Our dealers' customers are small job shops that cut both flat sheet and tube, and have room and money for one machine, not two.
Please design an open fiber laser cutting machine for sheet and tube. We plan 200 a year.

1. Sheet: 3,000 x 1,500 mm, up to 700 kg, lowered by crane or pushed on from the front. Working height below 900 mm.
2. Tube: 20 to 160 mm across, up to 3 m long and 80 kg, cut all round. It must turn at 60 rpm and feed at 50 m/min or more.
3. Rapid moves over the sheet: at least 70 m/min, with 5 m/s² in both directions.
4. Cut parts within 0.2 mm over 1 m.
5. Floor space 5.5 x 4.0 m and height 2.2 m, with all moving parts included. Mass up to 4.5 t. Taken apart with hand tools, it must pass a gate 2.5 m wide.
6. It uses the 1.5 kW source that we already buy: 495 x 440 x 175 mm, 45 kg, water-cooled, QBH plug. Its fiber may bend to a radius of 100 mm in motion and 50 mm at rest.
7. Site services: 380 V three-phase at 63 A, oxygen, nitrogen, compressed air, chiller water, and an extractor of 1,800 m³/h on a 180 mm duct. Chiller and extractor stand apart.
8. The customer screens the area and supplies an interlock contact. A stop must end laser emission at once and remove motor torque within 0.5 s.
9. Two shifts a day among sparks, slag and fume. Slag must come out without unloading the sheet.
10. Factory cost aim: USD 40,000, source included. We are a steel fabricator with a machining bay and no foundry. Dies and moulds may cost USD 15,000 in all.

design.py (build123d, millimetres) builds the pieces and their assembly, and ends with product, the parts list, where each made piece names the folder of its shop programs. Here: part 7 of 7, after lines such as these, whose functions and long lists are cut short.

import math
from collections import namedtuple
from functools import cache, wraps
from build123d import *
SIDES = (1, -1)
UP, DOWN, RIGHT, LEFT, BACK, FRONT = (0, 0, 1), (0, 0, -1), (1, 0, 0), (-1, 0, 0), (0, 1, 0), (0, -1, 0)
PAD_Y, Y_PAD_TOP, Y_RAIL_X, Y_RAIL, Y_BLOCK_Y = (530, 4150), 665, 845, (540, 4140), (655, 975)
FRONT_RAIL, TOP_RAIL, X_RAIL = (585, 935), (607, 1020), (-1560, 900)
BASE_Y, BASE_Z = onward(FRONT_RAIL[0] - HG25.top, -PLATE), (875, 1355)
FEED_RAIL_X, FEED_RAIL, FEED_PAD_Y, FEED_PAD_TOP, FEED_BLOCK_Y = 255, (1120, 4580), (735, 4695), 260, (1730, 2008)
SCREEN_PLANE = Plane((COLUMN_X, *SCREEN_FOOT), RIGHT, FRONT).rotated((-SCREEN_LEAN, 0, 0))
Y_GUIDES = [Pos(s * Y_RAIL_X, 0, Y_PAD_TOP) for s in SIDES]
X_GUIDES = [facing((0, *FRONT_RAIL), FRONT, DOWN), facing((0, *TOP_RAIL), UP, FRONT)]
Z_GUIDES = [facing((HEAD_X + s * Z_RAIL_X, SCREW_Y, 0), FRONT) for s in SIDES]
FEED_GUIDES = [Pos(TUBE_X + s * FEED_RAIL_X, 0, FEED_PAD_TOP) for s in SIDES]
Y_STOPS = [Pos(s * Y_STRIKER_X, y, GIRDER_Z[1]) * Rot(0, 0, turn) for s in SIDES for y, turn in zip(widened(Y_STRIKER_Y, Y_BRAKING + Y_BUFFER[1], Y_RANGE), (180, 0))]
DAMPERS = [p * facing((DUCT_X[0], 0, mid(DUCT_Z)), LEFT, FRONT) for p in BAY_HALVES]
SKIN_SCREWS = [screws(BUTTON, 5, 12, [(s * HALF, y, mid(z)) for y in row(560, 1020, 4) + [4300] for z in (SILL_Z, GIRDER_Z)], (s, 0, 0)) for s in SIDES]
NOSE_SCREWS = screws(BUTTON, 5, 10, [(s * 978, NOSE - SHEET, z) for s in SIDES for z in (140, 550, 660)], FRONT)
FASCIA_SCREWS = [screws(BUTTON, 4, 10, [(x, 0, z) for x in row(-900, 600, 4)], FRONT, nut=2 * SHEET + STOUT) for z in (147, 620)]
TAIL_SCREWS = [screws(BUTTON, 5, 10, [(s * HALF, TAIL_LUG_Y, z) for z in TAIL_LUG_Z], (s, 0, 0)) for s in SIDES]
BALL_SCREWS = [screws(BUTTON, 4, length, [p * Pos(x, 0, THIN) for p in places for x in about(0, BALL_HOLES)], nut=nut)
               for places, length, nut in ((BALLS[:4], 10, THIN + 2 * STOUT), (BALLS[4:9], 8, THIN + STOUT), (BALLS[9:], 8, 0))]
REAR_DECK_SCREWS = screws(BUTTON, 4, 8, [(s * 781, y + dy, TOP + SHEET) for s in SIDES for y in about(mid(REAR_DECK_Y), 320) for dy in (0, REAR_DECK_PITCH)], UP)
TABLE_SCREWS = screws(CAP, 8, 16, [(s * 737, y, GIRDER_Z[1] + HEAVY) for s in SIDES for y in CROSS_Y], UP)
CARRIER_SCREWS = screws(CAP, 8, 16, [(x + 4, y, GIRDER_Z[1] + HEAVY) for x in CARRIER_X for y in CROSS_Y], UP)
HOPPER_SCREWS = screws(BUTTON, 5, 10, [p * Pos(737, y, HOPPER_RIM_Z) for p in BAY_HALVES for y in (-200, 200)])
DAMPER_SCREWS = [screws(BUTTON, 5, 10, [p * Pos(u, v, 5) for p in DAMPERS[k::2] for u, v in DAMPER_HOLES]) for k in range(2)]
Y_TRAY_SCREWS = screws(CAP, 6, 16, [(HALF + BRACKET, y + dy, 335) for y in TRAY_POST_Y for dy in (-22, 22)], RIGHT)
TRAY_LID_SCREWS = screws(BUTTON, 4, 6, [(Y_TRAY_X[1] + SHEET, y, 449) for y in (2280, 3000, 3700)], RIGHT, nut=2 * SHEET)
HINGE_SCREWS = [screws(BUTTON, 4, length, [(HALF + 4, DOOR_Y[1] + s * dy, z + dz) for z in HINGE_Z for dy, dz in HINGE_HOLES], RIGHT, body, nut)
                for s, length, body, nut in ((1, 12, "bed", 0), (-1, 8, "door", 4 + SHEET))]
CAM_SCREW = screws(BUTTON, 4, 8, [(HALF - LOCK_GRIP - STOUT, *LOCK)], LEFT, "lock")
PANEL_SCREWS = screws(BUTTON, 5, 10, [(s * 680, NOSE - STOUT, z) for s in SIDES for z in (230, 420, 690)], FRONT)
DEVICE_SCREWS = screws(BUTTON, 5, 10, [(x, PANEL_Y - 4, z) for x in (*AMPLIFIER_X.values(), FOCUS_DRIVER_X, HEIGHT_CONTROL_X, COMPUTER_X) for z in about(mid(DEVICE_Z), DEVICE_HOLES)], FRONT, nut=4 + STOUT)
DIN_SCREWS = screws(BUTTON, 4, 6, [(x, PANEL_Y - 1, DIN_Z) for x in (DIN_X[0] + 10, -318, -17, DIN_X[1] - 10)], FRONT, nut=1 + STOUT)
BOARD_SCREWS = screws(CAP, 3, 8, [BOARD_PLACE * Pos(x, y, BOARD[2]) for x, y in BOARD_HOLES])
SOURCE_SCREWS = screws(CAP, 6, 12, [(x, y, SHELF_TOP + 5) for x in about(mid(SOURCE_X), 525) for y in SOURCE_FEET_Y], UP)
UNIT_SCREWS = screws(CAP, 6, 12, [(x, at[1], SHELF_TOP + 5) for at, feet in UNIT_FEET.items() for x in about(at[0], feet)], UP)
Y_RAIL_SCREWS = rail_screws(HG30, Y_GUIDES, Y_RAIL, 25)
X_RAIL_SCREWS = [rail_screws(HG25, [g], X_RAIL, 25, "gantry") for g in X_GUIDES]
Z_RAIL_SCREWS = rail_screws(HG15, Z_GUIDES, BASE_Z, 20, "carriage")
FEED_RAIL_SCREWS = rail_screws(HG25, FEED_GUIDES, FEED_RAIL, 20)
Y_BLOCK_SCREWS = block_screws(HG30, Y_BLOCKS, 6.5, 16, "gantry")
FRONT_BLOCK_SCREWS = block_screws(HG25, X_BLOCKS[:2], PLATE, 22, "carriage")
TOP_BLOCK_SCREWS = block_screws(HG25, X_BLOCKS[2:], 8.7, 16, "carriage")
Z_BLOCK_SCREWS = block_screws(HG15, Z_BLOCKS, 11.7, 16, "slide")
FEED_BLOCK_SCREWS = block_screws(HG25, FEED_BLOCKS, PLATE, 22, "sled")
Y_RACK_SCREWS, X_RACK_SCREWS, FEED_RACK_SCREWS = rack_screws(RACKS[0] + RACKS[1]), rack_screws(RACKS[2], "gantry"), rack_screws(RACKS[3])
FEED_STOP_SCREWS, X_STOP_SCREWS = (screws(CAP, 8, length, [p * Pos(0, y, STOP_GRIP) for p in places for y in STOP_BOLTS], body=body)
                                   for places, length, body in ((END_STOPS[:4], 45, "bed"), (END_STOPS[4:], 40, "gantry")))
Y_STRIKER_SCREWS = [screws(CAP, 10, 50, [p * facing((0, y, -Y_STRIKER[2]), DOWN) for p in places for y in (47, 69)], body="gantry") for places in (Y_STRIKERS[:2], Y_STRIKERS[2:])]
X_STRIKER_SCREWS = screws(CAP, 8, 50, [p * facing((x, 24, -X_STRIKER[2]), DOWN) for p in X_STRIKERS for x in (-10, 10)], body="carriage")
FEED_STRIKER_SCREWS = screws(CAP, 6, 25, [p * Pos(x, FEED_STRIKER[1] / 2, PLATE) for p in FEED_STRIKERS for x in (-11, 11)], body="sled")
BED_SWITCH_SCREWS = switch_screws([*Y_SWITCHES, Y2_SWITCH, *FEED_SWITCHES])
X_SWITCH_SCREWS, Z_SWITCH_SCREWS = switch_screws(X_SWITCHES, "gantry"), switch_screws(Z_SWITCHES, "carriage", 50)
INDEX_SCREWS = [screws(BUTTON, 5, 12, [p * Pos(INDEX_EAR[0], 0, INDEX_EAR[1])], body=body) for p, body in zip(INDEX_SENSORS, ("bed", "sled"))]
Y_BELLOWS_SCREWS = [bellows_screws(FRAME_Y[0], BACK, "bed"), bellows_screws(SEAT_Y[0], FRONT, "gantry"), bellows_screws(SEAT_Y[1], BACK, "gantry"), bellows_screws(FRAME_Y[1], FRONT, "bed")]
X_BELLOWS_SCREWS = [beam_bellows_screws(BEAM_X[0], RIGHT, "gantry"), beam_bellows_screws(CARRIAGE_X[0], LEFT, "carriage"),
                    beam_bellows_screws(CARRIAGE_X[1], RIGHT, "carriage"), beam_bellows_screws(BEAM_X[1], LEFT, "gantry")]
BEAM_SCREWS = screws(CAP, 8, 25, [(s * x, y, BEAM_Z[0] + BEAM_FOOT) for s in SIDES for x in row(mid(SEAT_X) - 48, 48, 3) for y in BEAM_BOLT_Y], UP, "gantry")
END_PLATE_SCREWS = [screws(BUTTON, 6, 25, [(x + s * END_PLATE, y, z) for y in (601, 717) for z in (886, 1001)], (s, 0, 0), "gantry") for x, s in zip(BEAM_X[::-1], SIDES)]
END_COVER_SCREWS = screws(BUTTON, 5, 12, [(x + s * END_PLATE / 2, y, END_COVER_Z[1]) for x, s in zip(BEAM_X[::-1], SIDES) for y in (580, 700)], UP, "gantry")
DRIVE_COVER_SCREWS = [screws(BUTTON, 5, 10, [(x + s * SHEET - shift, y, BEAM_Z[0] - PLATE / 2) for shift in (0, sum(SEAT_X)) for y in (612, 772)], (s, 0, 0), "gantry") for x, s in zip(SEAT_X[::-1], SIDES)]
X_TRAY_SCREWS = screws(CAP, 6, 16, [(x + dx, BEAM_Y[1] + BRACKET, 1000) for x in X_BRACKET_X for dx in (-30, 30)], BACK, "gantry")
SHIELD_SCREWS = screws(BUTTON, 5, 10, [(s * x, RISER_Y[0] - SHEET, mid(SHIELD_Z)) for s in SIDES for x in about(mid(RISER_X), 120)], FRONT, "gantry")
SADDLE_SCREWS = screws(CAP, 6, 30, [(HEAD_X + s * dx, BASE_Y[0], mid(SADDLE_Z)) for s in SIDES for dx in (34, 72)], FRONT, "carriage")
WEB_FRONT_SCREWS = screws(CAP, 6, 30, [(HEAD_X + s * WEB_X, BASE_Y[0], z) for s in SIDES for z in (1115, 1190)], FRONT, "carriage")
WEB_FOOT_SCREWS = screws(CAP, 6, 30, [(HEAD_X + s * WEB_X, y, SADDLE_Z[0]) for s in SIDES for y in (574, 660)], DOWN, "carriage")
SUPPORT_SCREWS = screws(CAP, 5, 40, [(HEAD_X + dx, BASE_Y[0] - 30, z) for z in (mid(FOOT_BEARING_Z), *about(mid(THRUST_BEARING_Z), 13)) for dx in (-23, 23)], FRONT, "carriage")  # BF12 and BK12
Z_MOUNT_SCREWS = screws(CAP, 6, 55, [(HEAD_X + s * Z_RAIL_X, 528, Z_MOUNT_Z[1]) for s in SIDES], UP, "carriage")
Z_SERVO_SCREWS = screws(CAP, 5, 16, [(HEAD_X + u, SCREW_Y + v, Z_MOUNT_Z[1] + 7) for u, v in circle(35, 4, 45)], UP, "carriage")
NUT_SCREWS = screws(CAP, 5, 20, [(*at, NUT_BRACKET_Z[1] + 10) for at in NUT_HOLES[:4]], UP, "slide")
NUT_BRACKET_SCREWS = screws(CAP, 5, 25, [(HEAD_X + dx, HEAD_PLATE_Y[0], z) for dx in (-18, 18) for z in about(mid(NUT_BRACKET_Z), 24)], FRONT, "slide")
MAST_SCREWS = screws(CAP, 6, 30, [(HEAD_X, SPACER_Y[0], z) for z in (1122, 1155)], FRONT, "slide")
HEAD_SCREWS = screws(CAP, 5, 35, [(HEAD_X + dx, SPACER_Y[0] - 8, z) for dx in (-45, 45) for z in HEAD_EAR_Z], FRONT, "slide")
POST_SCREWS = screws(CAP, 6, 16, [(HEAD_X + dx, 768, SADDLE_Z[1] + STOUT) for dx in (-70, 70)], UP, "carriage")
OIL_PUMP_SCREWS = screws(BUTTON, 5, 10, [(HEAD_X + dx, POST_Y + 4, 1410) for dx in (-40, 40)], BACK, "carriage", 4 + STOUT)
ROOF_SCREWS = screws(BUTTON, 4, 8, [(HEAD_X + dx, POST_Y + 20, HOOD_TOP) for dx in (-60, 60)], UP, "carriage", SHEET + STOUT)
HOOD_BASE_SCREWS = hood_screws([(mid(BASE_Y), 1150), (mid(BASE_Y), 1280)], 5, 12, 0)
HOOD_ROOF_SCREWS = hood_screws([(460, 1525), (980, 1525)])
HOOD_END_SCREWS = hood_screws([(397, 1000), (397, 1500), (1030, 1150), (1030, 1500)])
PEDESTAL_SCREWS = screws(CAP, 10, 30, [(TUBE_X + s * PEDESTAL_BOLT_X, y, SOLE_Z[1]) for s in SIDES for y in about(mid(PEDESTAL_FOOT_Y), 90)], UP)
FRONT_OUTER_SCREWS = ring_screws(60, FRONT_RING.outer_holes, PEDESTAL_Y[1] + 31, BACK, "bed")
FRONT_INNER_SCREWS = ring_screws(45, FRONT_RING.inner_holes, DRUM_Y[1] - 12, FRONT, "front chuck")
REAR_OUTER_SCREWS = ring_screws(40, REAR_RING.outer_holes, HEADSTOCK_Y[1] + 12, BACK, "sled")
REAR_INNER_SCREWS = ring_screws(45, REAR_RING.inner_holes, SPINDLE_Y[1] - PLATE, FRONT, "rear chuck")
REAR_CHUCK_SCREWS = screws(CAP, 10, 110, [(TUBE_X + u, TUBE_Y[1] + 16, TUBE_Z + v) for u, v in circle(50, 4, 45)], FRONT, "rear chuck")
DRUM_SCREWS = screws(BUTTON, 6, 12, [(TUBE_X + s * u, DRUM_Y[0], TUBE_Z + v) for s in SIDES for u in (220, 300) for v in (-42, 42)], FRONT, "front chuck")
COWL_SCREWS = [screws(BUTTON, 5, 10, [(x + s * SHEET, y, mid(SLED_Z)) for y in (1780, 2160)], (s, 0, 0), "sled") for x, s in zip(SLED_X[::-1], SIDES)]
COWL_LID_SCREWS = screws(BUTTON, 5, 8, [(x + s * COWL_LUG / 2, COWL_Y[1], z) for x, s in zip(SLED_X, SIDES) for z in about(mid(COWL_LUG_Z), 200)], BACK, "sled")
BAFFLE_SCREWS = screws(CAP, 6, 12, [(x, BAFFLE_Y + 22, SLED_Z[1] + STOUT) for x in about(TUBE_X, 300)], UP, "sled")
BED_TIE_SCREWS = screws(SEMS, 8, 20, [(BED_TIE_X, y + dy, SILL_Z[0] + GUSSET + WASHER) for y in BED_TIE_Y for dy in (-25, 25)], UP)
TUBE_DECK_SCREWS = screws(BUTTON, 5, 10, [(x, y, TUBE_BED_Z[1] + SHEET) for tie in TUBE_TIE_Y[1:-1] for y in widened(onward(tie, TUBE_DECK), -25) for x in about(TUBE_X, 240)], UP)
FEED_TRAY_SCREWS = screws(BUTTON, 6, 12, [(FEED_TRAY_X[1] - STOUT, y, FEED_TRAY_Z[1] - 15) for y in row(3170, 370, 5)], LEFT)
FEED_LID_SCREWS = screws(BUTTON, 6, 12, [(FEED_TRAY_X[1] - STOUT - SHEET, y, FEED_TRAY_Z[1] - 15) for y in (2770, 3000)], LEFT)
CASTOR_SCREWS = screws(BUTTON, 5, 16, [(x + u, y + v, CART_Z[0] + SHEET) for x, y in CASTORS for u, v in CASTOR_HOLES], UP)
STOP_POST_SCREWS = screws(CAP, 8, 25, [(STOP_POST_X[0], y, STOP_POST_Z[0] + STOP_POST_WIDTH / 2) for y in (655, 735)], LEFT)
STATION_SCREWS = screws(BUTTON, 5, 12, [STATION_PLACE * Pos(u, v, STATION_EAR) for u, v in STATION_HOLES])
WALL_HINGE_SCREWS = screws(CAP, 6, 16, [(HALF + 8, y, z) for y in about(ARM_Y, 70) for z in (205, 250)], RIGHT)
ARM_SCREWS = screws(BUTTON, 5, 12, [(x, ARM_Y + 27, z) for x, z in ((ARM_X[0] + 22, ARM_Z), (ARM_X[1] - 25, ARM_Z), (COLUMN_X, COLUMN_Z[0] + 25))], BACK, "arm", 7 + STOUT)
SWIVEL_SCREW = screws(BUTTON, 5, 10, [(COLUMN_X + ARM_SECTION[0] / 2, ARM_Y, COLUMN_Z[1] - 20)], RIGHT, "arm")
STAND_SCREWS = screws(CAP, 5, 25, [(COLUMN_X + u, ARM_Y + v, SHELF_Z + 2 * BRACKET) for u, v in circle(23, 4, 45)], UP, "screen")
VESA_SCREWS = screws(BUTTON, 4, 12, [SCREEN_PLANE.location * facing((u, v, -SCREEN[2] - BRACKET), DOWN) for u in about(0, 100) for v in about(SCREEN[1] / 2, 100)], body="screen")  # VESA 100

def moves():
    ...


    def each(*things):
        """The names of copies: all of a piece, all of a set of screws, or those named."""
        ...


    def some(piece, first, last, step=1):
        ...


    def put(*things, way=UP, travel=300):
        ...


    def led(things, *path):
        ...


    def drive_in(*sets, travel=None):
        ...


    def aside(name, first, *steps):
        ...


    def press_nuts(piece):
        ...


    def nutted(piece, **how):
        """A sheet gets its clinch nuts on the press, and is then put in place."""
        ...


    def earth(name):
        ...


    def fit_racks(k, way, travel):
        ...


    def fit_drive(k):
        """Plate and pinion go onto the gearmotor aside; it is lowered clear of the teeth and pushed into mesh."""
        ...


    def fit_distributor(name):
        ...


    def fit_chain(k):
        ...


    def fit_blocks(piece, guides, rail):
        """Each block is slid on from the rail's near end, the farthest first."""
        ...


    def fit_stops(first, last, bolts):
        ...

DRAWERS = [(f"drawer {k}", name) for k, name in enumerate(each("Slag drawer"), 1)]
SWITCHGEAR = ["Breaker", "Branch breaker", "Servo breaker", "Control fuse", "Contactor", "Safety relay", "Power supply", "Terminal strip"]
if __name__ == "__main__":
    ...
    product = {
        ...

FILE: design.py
        "order": [
            # Bed
            aside("bed frame", "Sill-1", put("Cross tie", "Shelf bearer", way=LEFT), put("Sill-2", way=LEFT), put("Bed foot", "Drawer runner", "Sill lug", way=DOWN), put("Drawer stop"),
                  put("Post", "Tray post", "Corner post", "Hinge post", "Source shelf"), *[put(f"Cable trough-{n}") for n in range(6, 0, -1)], put(some("Foot boss", 1, 8), way=RIGHT, travel=90),
                  *[step for n, way in ((1, RIGHT), (2, LEFT)) for step in (aside(f"duct {n}", f"Duct wall-{n}", *[put(f"Duct channel-{2 * n - k}", way=way) for k in (1, 0)]), put(f"@duct {n}"))],
                  put("Plenum front", way=BACK, travel=100), put("Plenum back", travel=600), put("Plenum end-1", way=RIGHT, travel=50), put("Plenum end-2", way=LEFT, travel=50), put("Exhaust pipe", way=BACK),
                  put("Girder"), put("Cross member"), put("Right rail pad", "Left rail pad"), put("Rack pad", "Y stop"), put("Front bulkhead", way=FRONT), put("Deck ledge", way=FRONT),
                  put("Rear bulkhead", way=BACK), put("Tail lug", "Coupling plate", way=BACK),
                  put(some("Lock nut", 1, 8), way=RIGHT, travel=80), put(some("Levelling foot", 1, 8), way=DOWN, travel=60)),
            {"put": ["@bed frame"]}, put(some("Small grommet", 1, 2), "Bulkhead edging", way=FRONT, travel=150), put("Large grommet-1", way=LEFT, travel=60),
            put(some("Floor edging", 1, 4), travel=60), *earth("frame"),
            put("Y rail"), *drive_in(Y_RAIL_SCREWS), *fit_blocks("Y block", Y_GUIDES, Y_RAIL), *[put(name, way=-p.y_axis.direction, travel=15) for name, p in zip(each("Y buffer"), Y_STOPS)],
            *fit_racks(0, RIGHT, 26), *fit_racks(1, LEFT, 26),
            *drive_in(Y_RACK_SCREWS),
            *[put(f"Damper-{n}", f"Damper seal-{n}", travel=600) for n in range(1, len(DAMPERS) + 1)], *drive_in(*DAMPER_SCREWS, travel=150),
            put("Oxygen coupling", "Nitrogen coupling", "Hose coupling", "Air coupling", way=BACK, travel=30), put("Coupling nut", way=FRONT, travel=200),
            put("Laser source", "Gas valves", "Gas regulator", "Air valves", "Transformer", "Mains box", travel=700), *drive_in(SOURCE_SCREWS, UNIT_SCREWS),
            put("Right table side", "Left table side"), *drive_in(TABLE_SCREWS),
            *[step for n in (2, 4, 6, 8) for step in (aside(f"hopper {n // 2}", f"Hopper side-{n - 1}", put(some("Hopper end", n - 1, n), way=BACK), put(f"Hopper side-{n}", way=BACK)), put(f"@hopper {n // 2}", travel=700))],
            *drive_in(HOPPER_SCREWS), put("Slat carrier"), *drive_in(CARRIER_SCREWS),
            *[step for n, (name, drawer) in enumerate(DRAWERS, 1) for step in (aside(name, drawer, put(f"Drawer front-{n}")), put(f"@{name}", way=RIGHT, travel=1600))],
            aside("switchgear", "Electrical panel", *press_nuts("Electrical panel"), put("Standoff", way=BACK, travel=20), put("Din rail", way=FRONT), *drive_in(DIN_SCREWS),
                  put(SWITCHGEAR, way=FRONT), *earth("panel"),
                  put("Large amplifier", "Small amplifier", "Z amplifier", "Focus driver", "Height controller", "Computer", "Interface board", way=FRONT), *drive_in(DEVICE_SCREWS, BOARD_SCREWS)),
            put("@switchgear", way=FRONT), *drive_in(PANEL_SCREWS),
            # Skin
            aside("nose", "Nose shell", *nutted("Nose floor", way=DOWN), *nutted("Fascia ledge", travel=700), *nutted("Nose deck"),
                  nutted("Lintel")[0], led("@lintel", (0, 0, -10), (0, 500, 0)), *earth("nose"),
                  put("Filter fan-1", "Usb socket", "Stop button", "Reset button", way=RIGHT, travel=80), put("Filter fan-2", "Main switch knob", "Panel nut-1", "Panel nut-3", way=LEFT, travel=80), put("Main switch", way=RIGHT),
                  put(some("Ball transfer", 1, 9)), *drive_in(*BALL_SCREWS[:2])),
            put("@nose", way=FRONT, travel=500), *drive_in(NOSE_SCREWS),
            aside("door", "Service door", put("Earth tab-3", way=LEFT), *press_nuts("Service door"), *earth("door"), put("Lock housing", "Lock barrel", way=RIGHT, travel=40), put("Panel nut-2", way=LEFT, travel=40),
                  *[put(f"Fixed hinge leaf-{n}", f"Door hinge leaf-{n}", way=RIGHT) for n in (1, 2)], *drive_in(HINGE_SCREWS[1])),
            aside("right wall", "Right skin", put("Door jamb", way=LEFT), put("Skin edging", way=RIGHT, travel=20), put("@door", way=RIGHT), put("Lock tongue", way=LEFT), *drive_in(CAM_SCREW)),
            *earth("post"), put("@right wall", way=RIGHT), put("Left skin", way=LEFT, travel=60), *drive_in(*SKIN_SCREWS, HINGE_SCREWS[0]),
            aside("tail", "Tail shell", put("Tail top")), put("@tail", way=BACK), *drive_in(*TAIL_SCREWS),
            aside("Y tray", "Front y tray", *nutted("Rear y tray", way=BACK), *nutted("Glide channel"), put("Y tray bracket", way=DOWN)), put("@Y tray", way=RIGHT), *drive_in(Y_TRAY_SCREWS),
            # Tube station
            aside("tube bed", "Inner stringer", put("Stringer tie", way=LEFT), put("Outer stringer", way=LEFT), put(some("Stringer end", 1, 2), way=FRONT), put(some("Stringer end", 3, 4), way=BACK),
                  put("Low foot", way=DOWN), put("Inner feed pad", "Outer feed pad"), put("Feed rack pad"), put("Stringer lug", some("Foot boss", 9, 16), way=RIGHT, travel=90), *earth("tube bed"),
                  put(some("Lock nut", 9, 16), way=RIGHT, travel=80), put(some("Levelling foot", 9, 16), way=DOWN, travel=60)),
            put("@tube bed", travel=800), *drive_in(BED_TIE_SCREWS, travel=800),
            put("Feed rail"), *drive_in(FEED_RAIL_SCREWS), *fit_blocks("Feed block", FEED_GUIDES, FEED_RAIL), *fit_stops(1, 4, FEED_STOP_SCREWS),
            *fit_racks(3, LEFT, 40), put("Tube deck"), *drive_in(TUBE_DECK_SCREWS),
            put(some("Limit sensor", 1, 6)), *nutted("Feed tray", way=LEFT), put("Floor edging-5"), *drive_in(FEED_RACK_SCREWS, BED_SWITCH_SCREWS, FEED_TRAY_SCREWS),
            aside("front chuck", "Pedestal sole", put("Pedestal"), put("Gusset", way=BACK), put("Gear guard", way=FRONT), put("Pinion guard", way=FRONT), put("Pinion cap", way=FRONT),
                  put("Front inner ring", "Front outer ring", way=FRONT), put("Air ring", way=BACK), put("Index sensor-1", way=BACK), *drive_in(FRONT_OUTER_SCREWS, INDEX_SCREWS[0]), put("Front ring gear", way=FRONT),
                  put("Front chuck", "Roller jaw", way=FRONT), *drive_in(FRONT_INNER_SCREWS), aside("drum", "Drum face", put("Drum band", way=BACK)), put("@drum", way=FRONT), *drive_in(DRUM_SCREWS)),
            put("@front chuck", travel=600), *drive_in(PEDESTAL_SCREWS), put(some("Dowel", 3, 4), travel=30), *fit_drive(4),
            aside("sled", "Sled plate", put("Headstock"), put("Headstock rib", way=BACK), put("Feed striker", way=DOWN), *drive_in(FEED_STRIKER_SCREWS)),
            put("@sled"), put("Index sensor-2", way=BACK), *drive_in(FEED_BLOCK_SCREWS, INDEX_SCREWS[1]), *earth("sled"), *fit_distributor("feed"),
            put("Rear inner ring", "Rear outer ring", way=FRONT), put("Air union", way=BACK), *drive_in(REAR_OUTER_SCREWS), put("Rear ring gear", way=FRONT), put("Spindle", way=FRONT), *drive_in(REAR_INNER_SCREWS, travel=260),
            put("Gear baffle", way=FRONT), *drive_in(BAFFLE_SCREWS), put("Rear chuck", "Grip jaw", way=FRONT, travel=330), *drive_in(REAR_CHUCK_SCREWS), *fit_drive(5), *fit_drive(3),
            aside("cowl", "High cowl", put("Cowl infill", way=BACK), put("Cowl front", way=FRONT), put("Stepped cowl", way=BACK), put("Cowl lug", way=BACK), *nutted("Feed anchor", way=LEFT),
                  put("Feed anchor hood", way=LEFT), put("Cowl edging", way=RIGHT, travel=60)),

            put("@cowl", travel=500), *drive_in(*COWL_SCREWS), *fit_chain(3), put("Cowl back", way=BACK), *drive_in(COWL_LID_SCREWS), put("Feed tray lid", travel=100), *drive_in(FEED_LID_SCREWS),
            # Gantry
            *[step for n, side in enumerate(("Right", "Left"), 1) for step in (
                aside(f"end seat {n}", f"{side} truck plate", put(f"Riser-{n}"), put(f"Riser plate-{n}"), put(some("Y striker", 2 * n - 1, 2 * n), way=DOWN), *drive_in(Y_STRIKER_SCREWS[n - 1]), *fit_distributor(f"Y{n}")),
                put(f"@end seat {n}"))],
            *drive_in(Y_BLOCK_SCREWS), *earth("gantry"), *fit_drive(0), *fit_drive(1), put("Front bellows", travel=100), *drive_in(*Y_BELLOWS_SCREWS[:2], travel=60),
            put("Truck shield", way=FRONT), *drive_in(SHIELD_SCREWS),
            put("Beam"), *drive_in(BEAM_SCREWS), put(some("Dowel", 1, 2), travel=30), put("X rail-1", way=FRONT), put("X rail-2"), *drive_in(*X_RAIL_SCREWS), *fit_blocks("X block", X_GUIDES, X_RAIL),
            *fit_stops(5, 6, X_STOP_SCREWS), *fit_racks(2, BACK, 40),
            put(some("Limit sensor", 7, 9), way=FRONT), put("Beam end plate-1", way=RIGHT), put("Beam end plate-2", way=LEFT), *drive_in(X_RACK_SCREWS, X_SWITCH_SCREWS, *END_PLATE_SCREWS),
            *[step for n, s in enumerate(SIDES, 1) for step in (
                aside(f"drive cover {n}", f"Drive cover-{n}", put(f"Outer drive cheek-{n}", way=(s, 0, 0)), put(f"Drive cheek-{n}", way=(-s, 0, 0))), put(f"@drive cover {n}", way=BACK, travel=500))],
            *drive_in(*DRIVE_COVER_SCREWS), put("Rear bellows", travel=100), *drive_in(*Y_BELLOWS_SCREWS[2:], travel=60),
            aside("X tray", "X tray", *press_nuts("X tray"), put("X tray bracket", way=DOWN), put("Inner chute cheek", way=RIGHT), *nutted("Chute back", way=RIGHT), put("Chute front", way=RIGHT),
                  put("Outer chute cheek", way=RIGHT), put("Long edging", "Floor edging-6"), put("Small grommet-3", way=BACK, travel=30)),
            put("@X tray", way=BACK, travel=500), *drive_in(X_TRAY_SCREWS), *fit_chain(0), put("Y tray cover", way=RIGHT), *drive_in(TRAY_LID_SCREWS),
            # Carriage and head
            aside("carriage", "Z base", put("Carriage plate", way=BACK), put("Carriage web", way=BACK), put("X striker", way=DOWN),
                  *drive_in(SADDLE_SCREWS, WEB_FRONT_SCREWS, WEB_FOOT_SCREWS, X_STRIKER_SCREWS), *fit_distributor("X")),
            led("@carriage", (0, -2, 0), (0, 0, 300)), *drive_in(TOP_BLOCK_SCREWS, FRONT_BLOCK_SCREWS), *earth("carriage"), *fit_drive(2),
            put("Z rail", "Sensor spacer", way=FRONT), put(some("Limit sensor", 10, 11), way=FRONT), *drive_in(Z_RAIL_SCREWS, Z_SWITCH_SCREWS), *fit_blocks("Z block", Z_GUIDES, BASE_Z),
            aside("Z screw", ["Ball screw", "Ball nut"], put("Nut bracket", way=DOWN), *drive_in(NUT_SCREWS), put("Z buffer-1", way=DOWN), put("Z buffer-2"), put("Foot bearing", way=DOWN),
                  put("Thrust bearing"), put("Bearing nut-1"), put("Bearing nut-2"), put("Z coupling"), put("Set screw-7", way=FRONT, travel=20)),
            put("@Z screw", way=FRONT), *drive_in(SUPPORT_SCREWS), put("Z motor mount"), *drive_in(Z_MOUNT_SCREWS), put("Z servo", "Z rotor"), *drive_in(Z_SERVO_SCREWS), put("Set screw-8", way=FRONT, travel=40),
            put("Head plate", way=FRONT), *drive_in(Z_BLOCK_SCREWS, NUT_BRACKET_SCREWS), *fit_distributor("Z"), put("Mast", "Head spacer", way=FRONT),
            put("Cutting head", "Focus lens", "Ceramic ring", "Nozzle", way=FRONT), *drive_in(MAST_SCREWS, HEAD_SCREWS), put("Fiber plug", travel=60), put("Set screw-9", way=FRONT, travel=20),
            aside("hood post", "Hood post", *press_nuts("Hood post"), *nutted("X anchor", way=FRONT), *nutted("Z anchor", way=FRONT), put("Oil pump", way=BACK), *drive_in(OIL_PUMP_SCREWS)),
            put("@hood post", way=BACK), *drive_in(POST_SCREWS),
            put("Left bellows", "Right bellows"), *drive_in(*X_BELLOWS_SCREWS),
            *nutted("Hood roof"), put("Left hood side", way=UP, travel=700), *drive_in(ROOF_SCREWS, HOOD_BASE_SCREWS[1], HOOD_ROOF_SCREWS[1]), *fit_chain(1), *fit_chain(2),
            put("Right hood side", way=UP, travel=700), *nutted("Hood front", way=FRONT), *nutted("Hood back", way=BACK), *drive_in(HOOD_BASE_SCREWS[0], HOOD_ROOF_SCREWS[0], *HOOD_END_SCREWS),
            aside("right end cover", "Right end cover", put("Right end top")), put("@right end cover"), put("Left end cover", way=LEFT), *drive_in(END_COVER_SCREWS),
            # Monitor arm
            put("Wall hinge base", "Wall hinge head", way=RIGHT), *drive_in(WALL_HINGE_SCREWS), *nutted("Arm tube", way=RIGHT), put("Arm elbow", way=RIGHT), *nutted("Arm column"),
            put("Swivel base", "Swivel head"), *drive_in(ARM_SCREWS, SWIVEL_SCREW), put("Keyboard shelf"), put("Screen stand"), *drive_in(STAND_SCREWS),
            put("Large grommet-2", travel=20), put("Monitor", "Display", way=SCREEN_PLANE.z_dir), *drive_in(VESA_SCREWS),
            # Stop button of the tube side
            put("Stop post", way=LEFT), *drive_in(STOP_POST_SCREWS), put("Stop station", "Station button", way=LEFT), *drive_in(STATION_SCREWS),
            # Table, fascia, cart and the work
            put("Rear deck", some("Ball transfer", 10, 19)), *drive_in(REAR_DECK_SCREWS, BALL_SCREWS[2]), put("Slat", travel=90),
            aside("inset", "Fascia inset", put("Earth tab-2", way=BACK), *earth("inset")), aside("fascia", "Fascia", put("Earth tab-1", way=BACK), put("@inset", way=BACK), *earth("fascia")),
            put("@fascia", way=FRONT), *drive_in(*FASCIA_SCREWS),
            aside("cart", "Cart trough", put("Cart end-1", way=LEFT), put("Cart end-2", way=RIGHT), *[put(f"Castor fork-{n}", f"Castor wheel-{n}", way=DOWN) for n in range(1, 5)],
                  *drive_in(CASTOR_SCREWS), put("Castor nut", way=DOWN, travel=80)),
            put("@cart", way=FRONT, travel=700), put("Work tube", way=FRONT, travel=1500),
        ],
        "show": moves(),
        "carries": [{"on": each("Slat"), "newtons": 7000}],
        "spec": {"grams": 3500000, "size": [3475, 4700, 1850], "volts": 380, "watts": 14000,
                 "loads": [{"on": "Keyboard shelf-1", "newtons": 300, "way": DOWN}, {"on": "Monitor-1", "newtons": 250, "way": BACK}, {"on": "Ball transfer-7", "newtons": 500, "way": DOWN}]},
    }
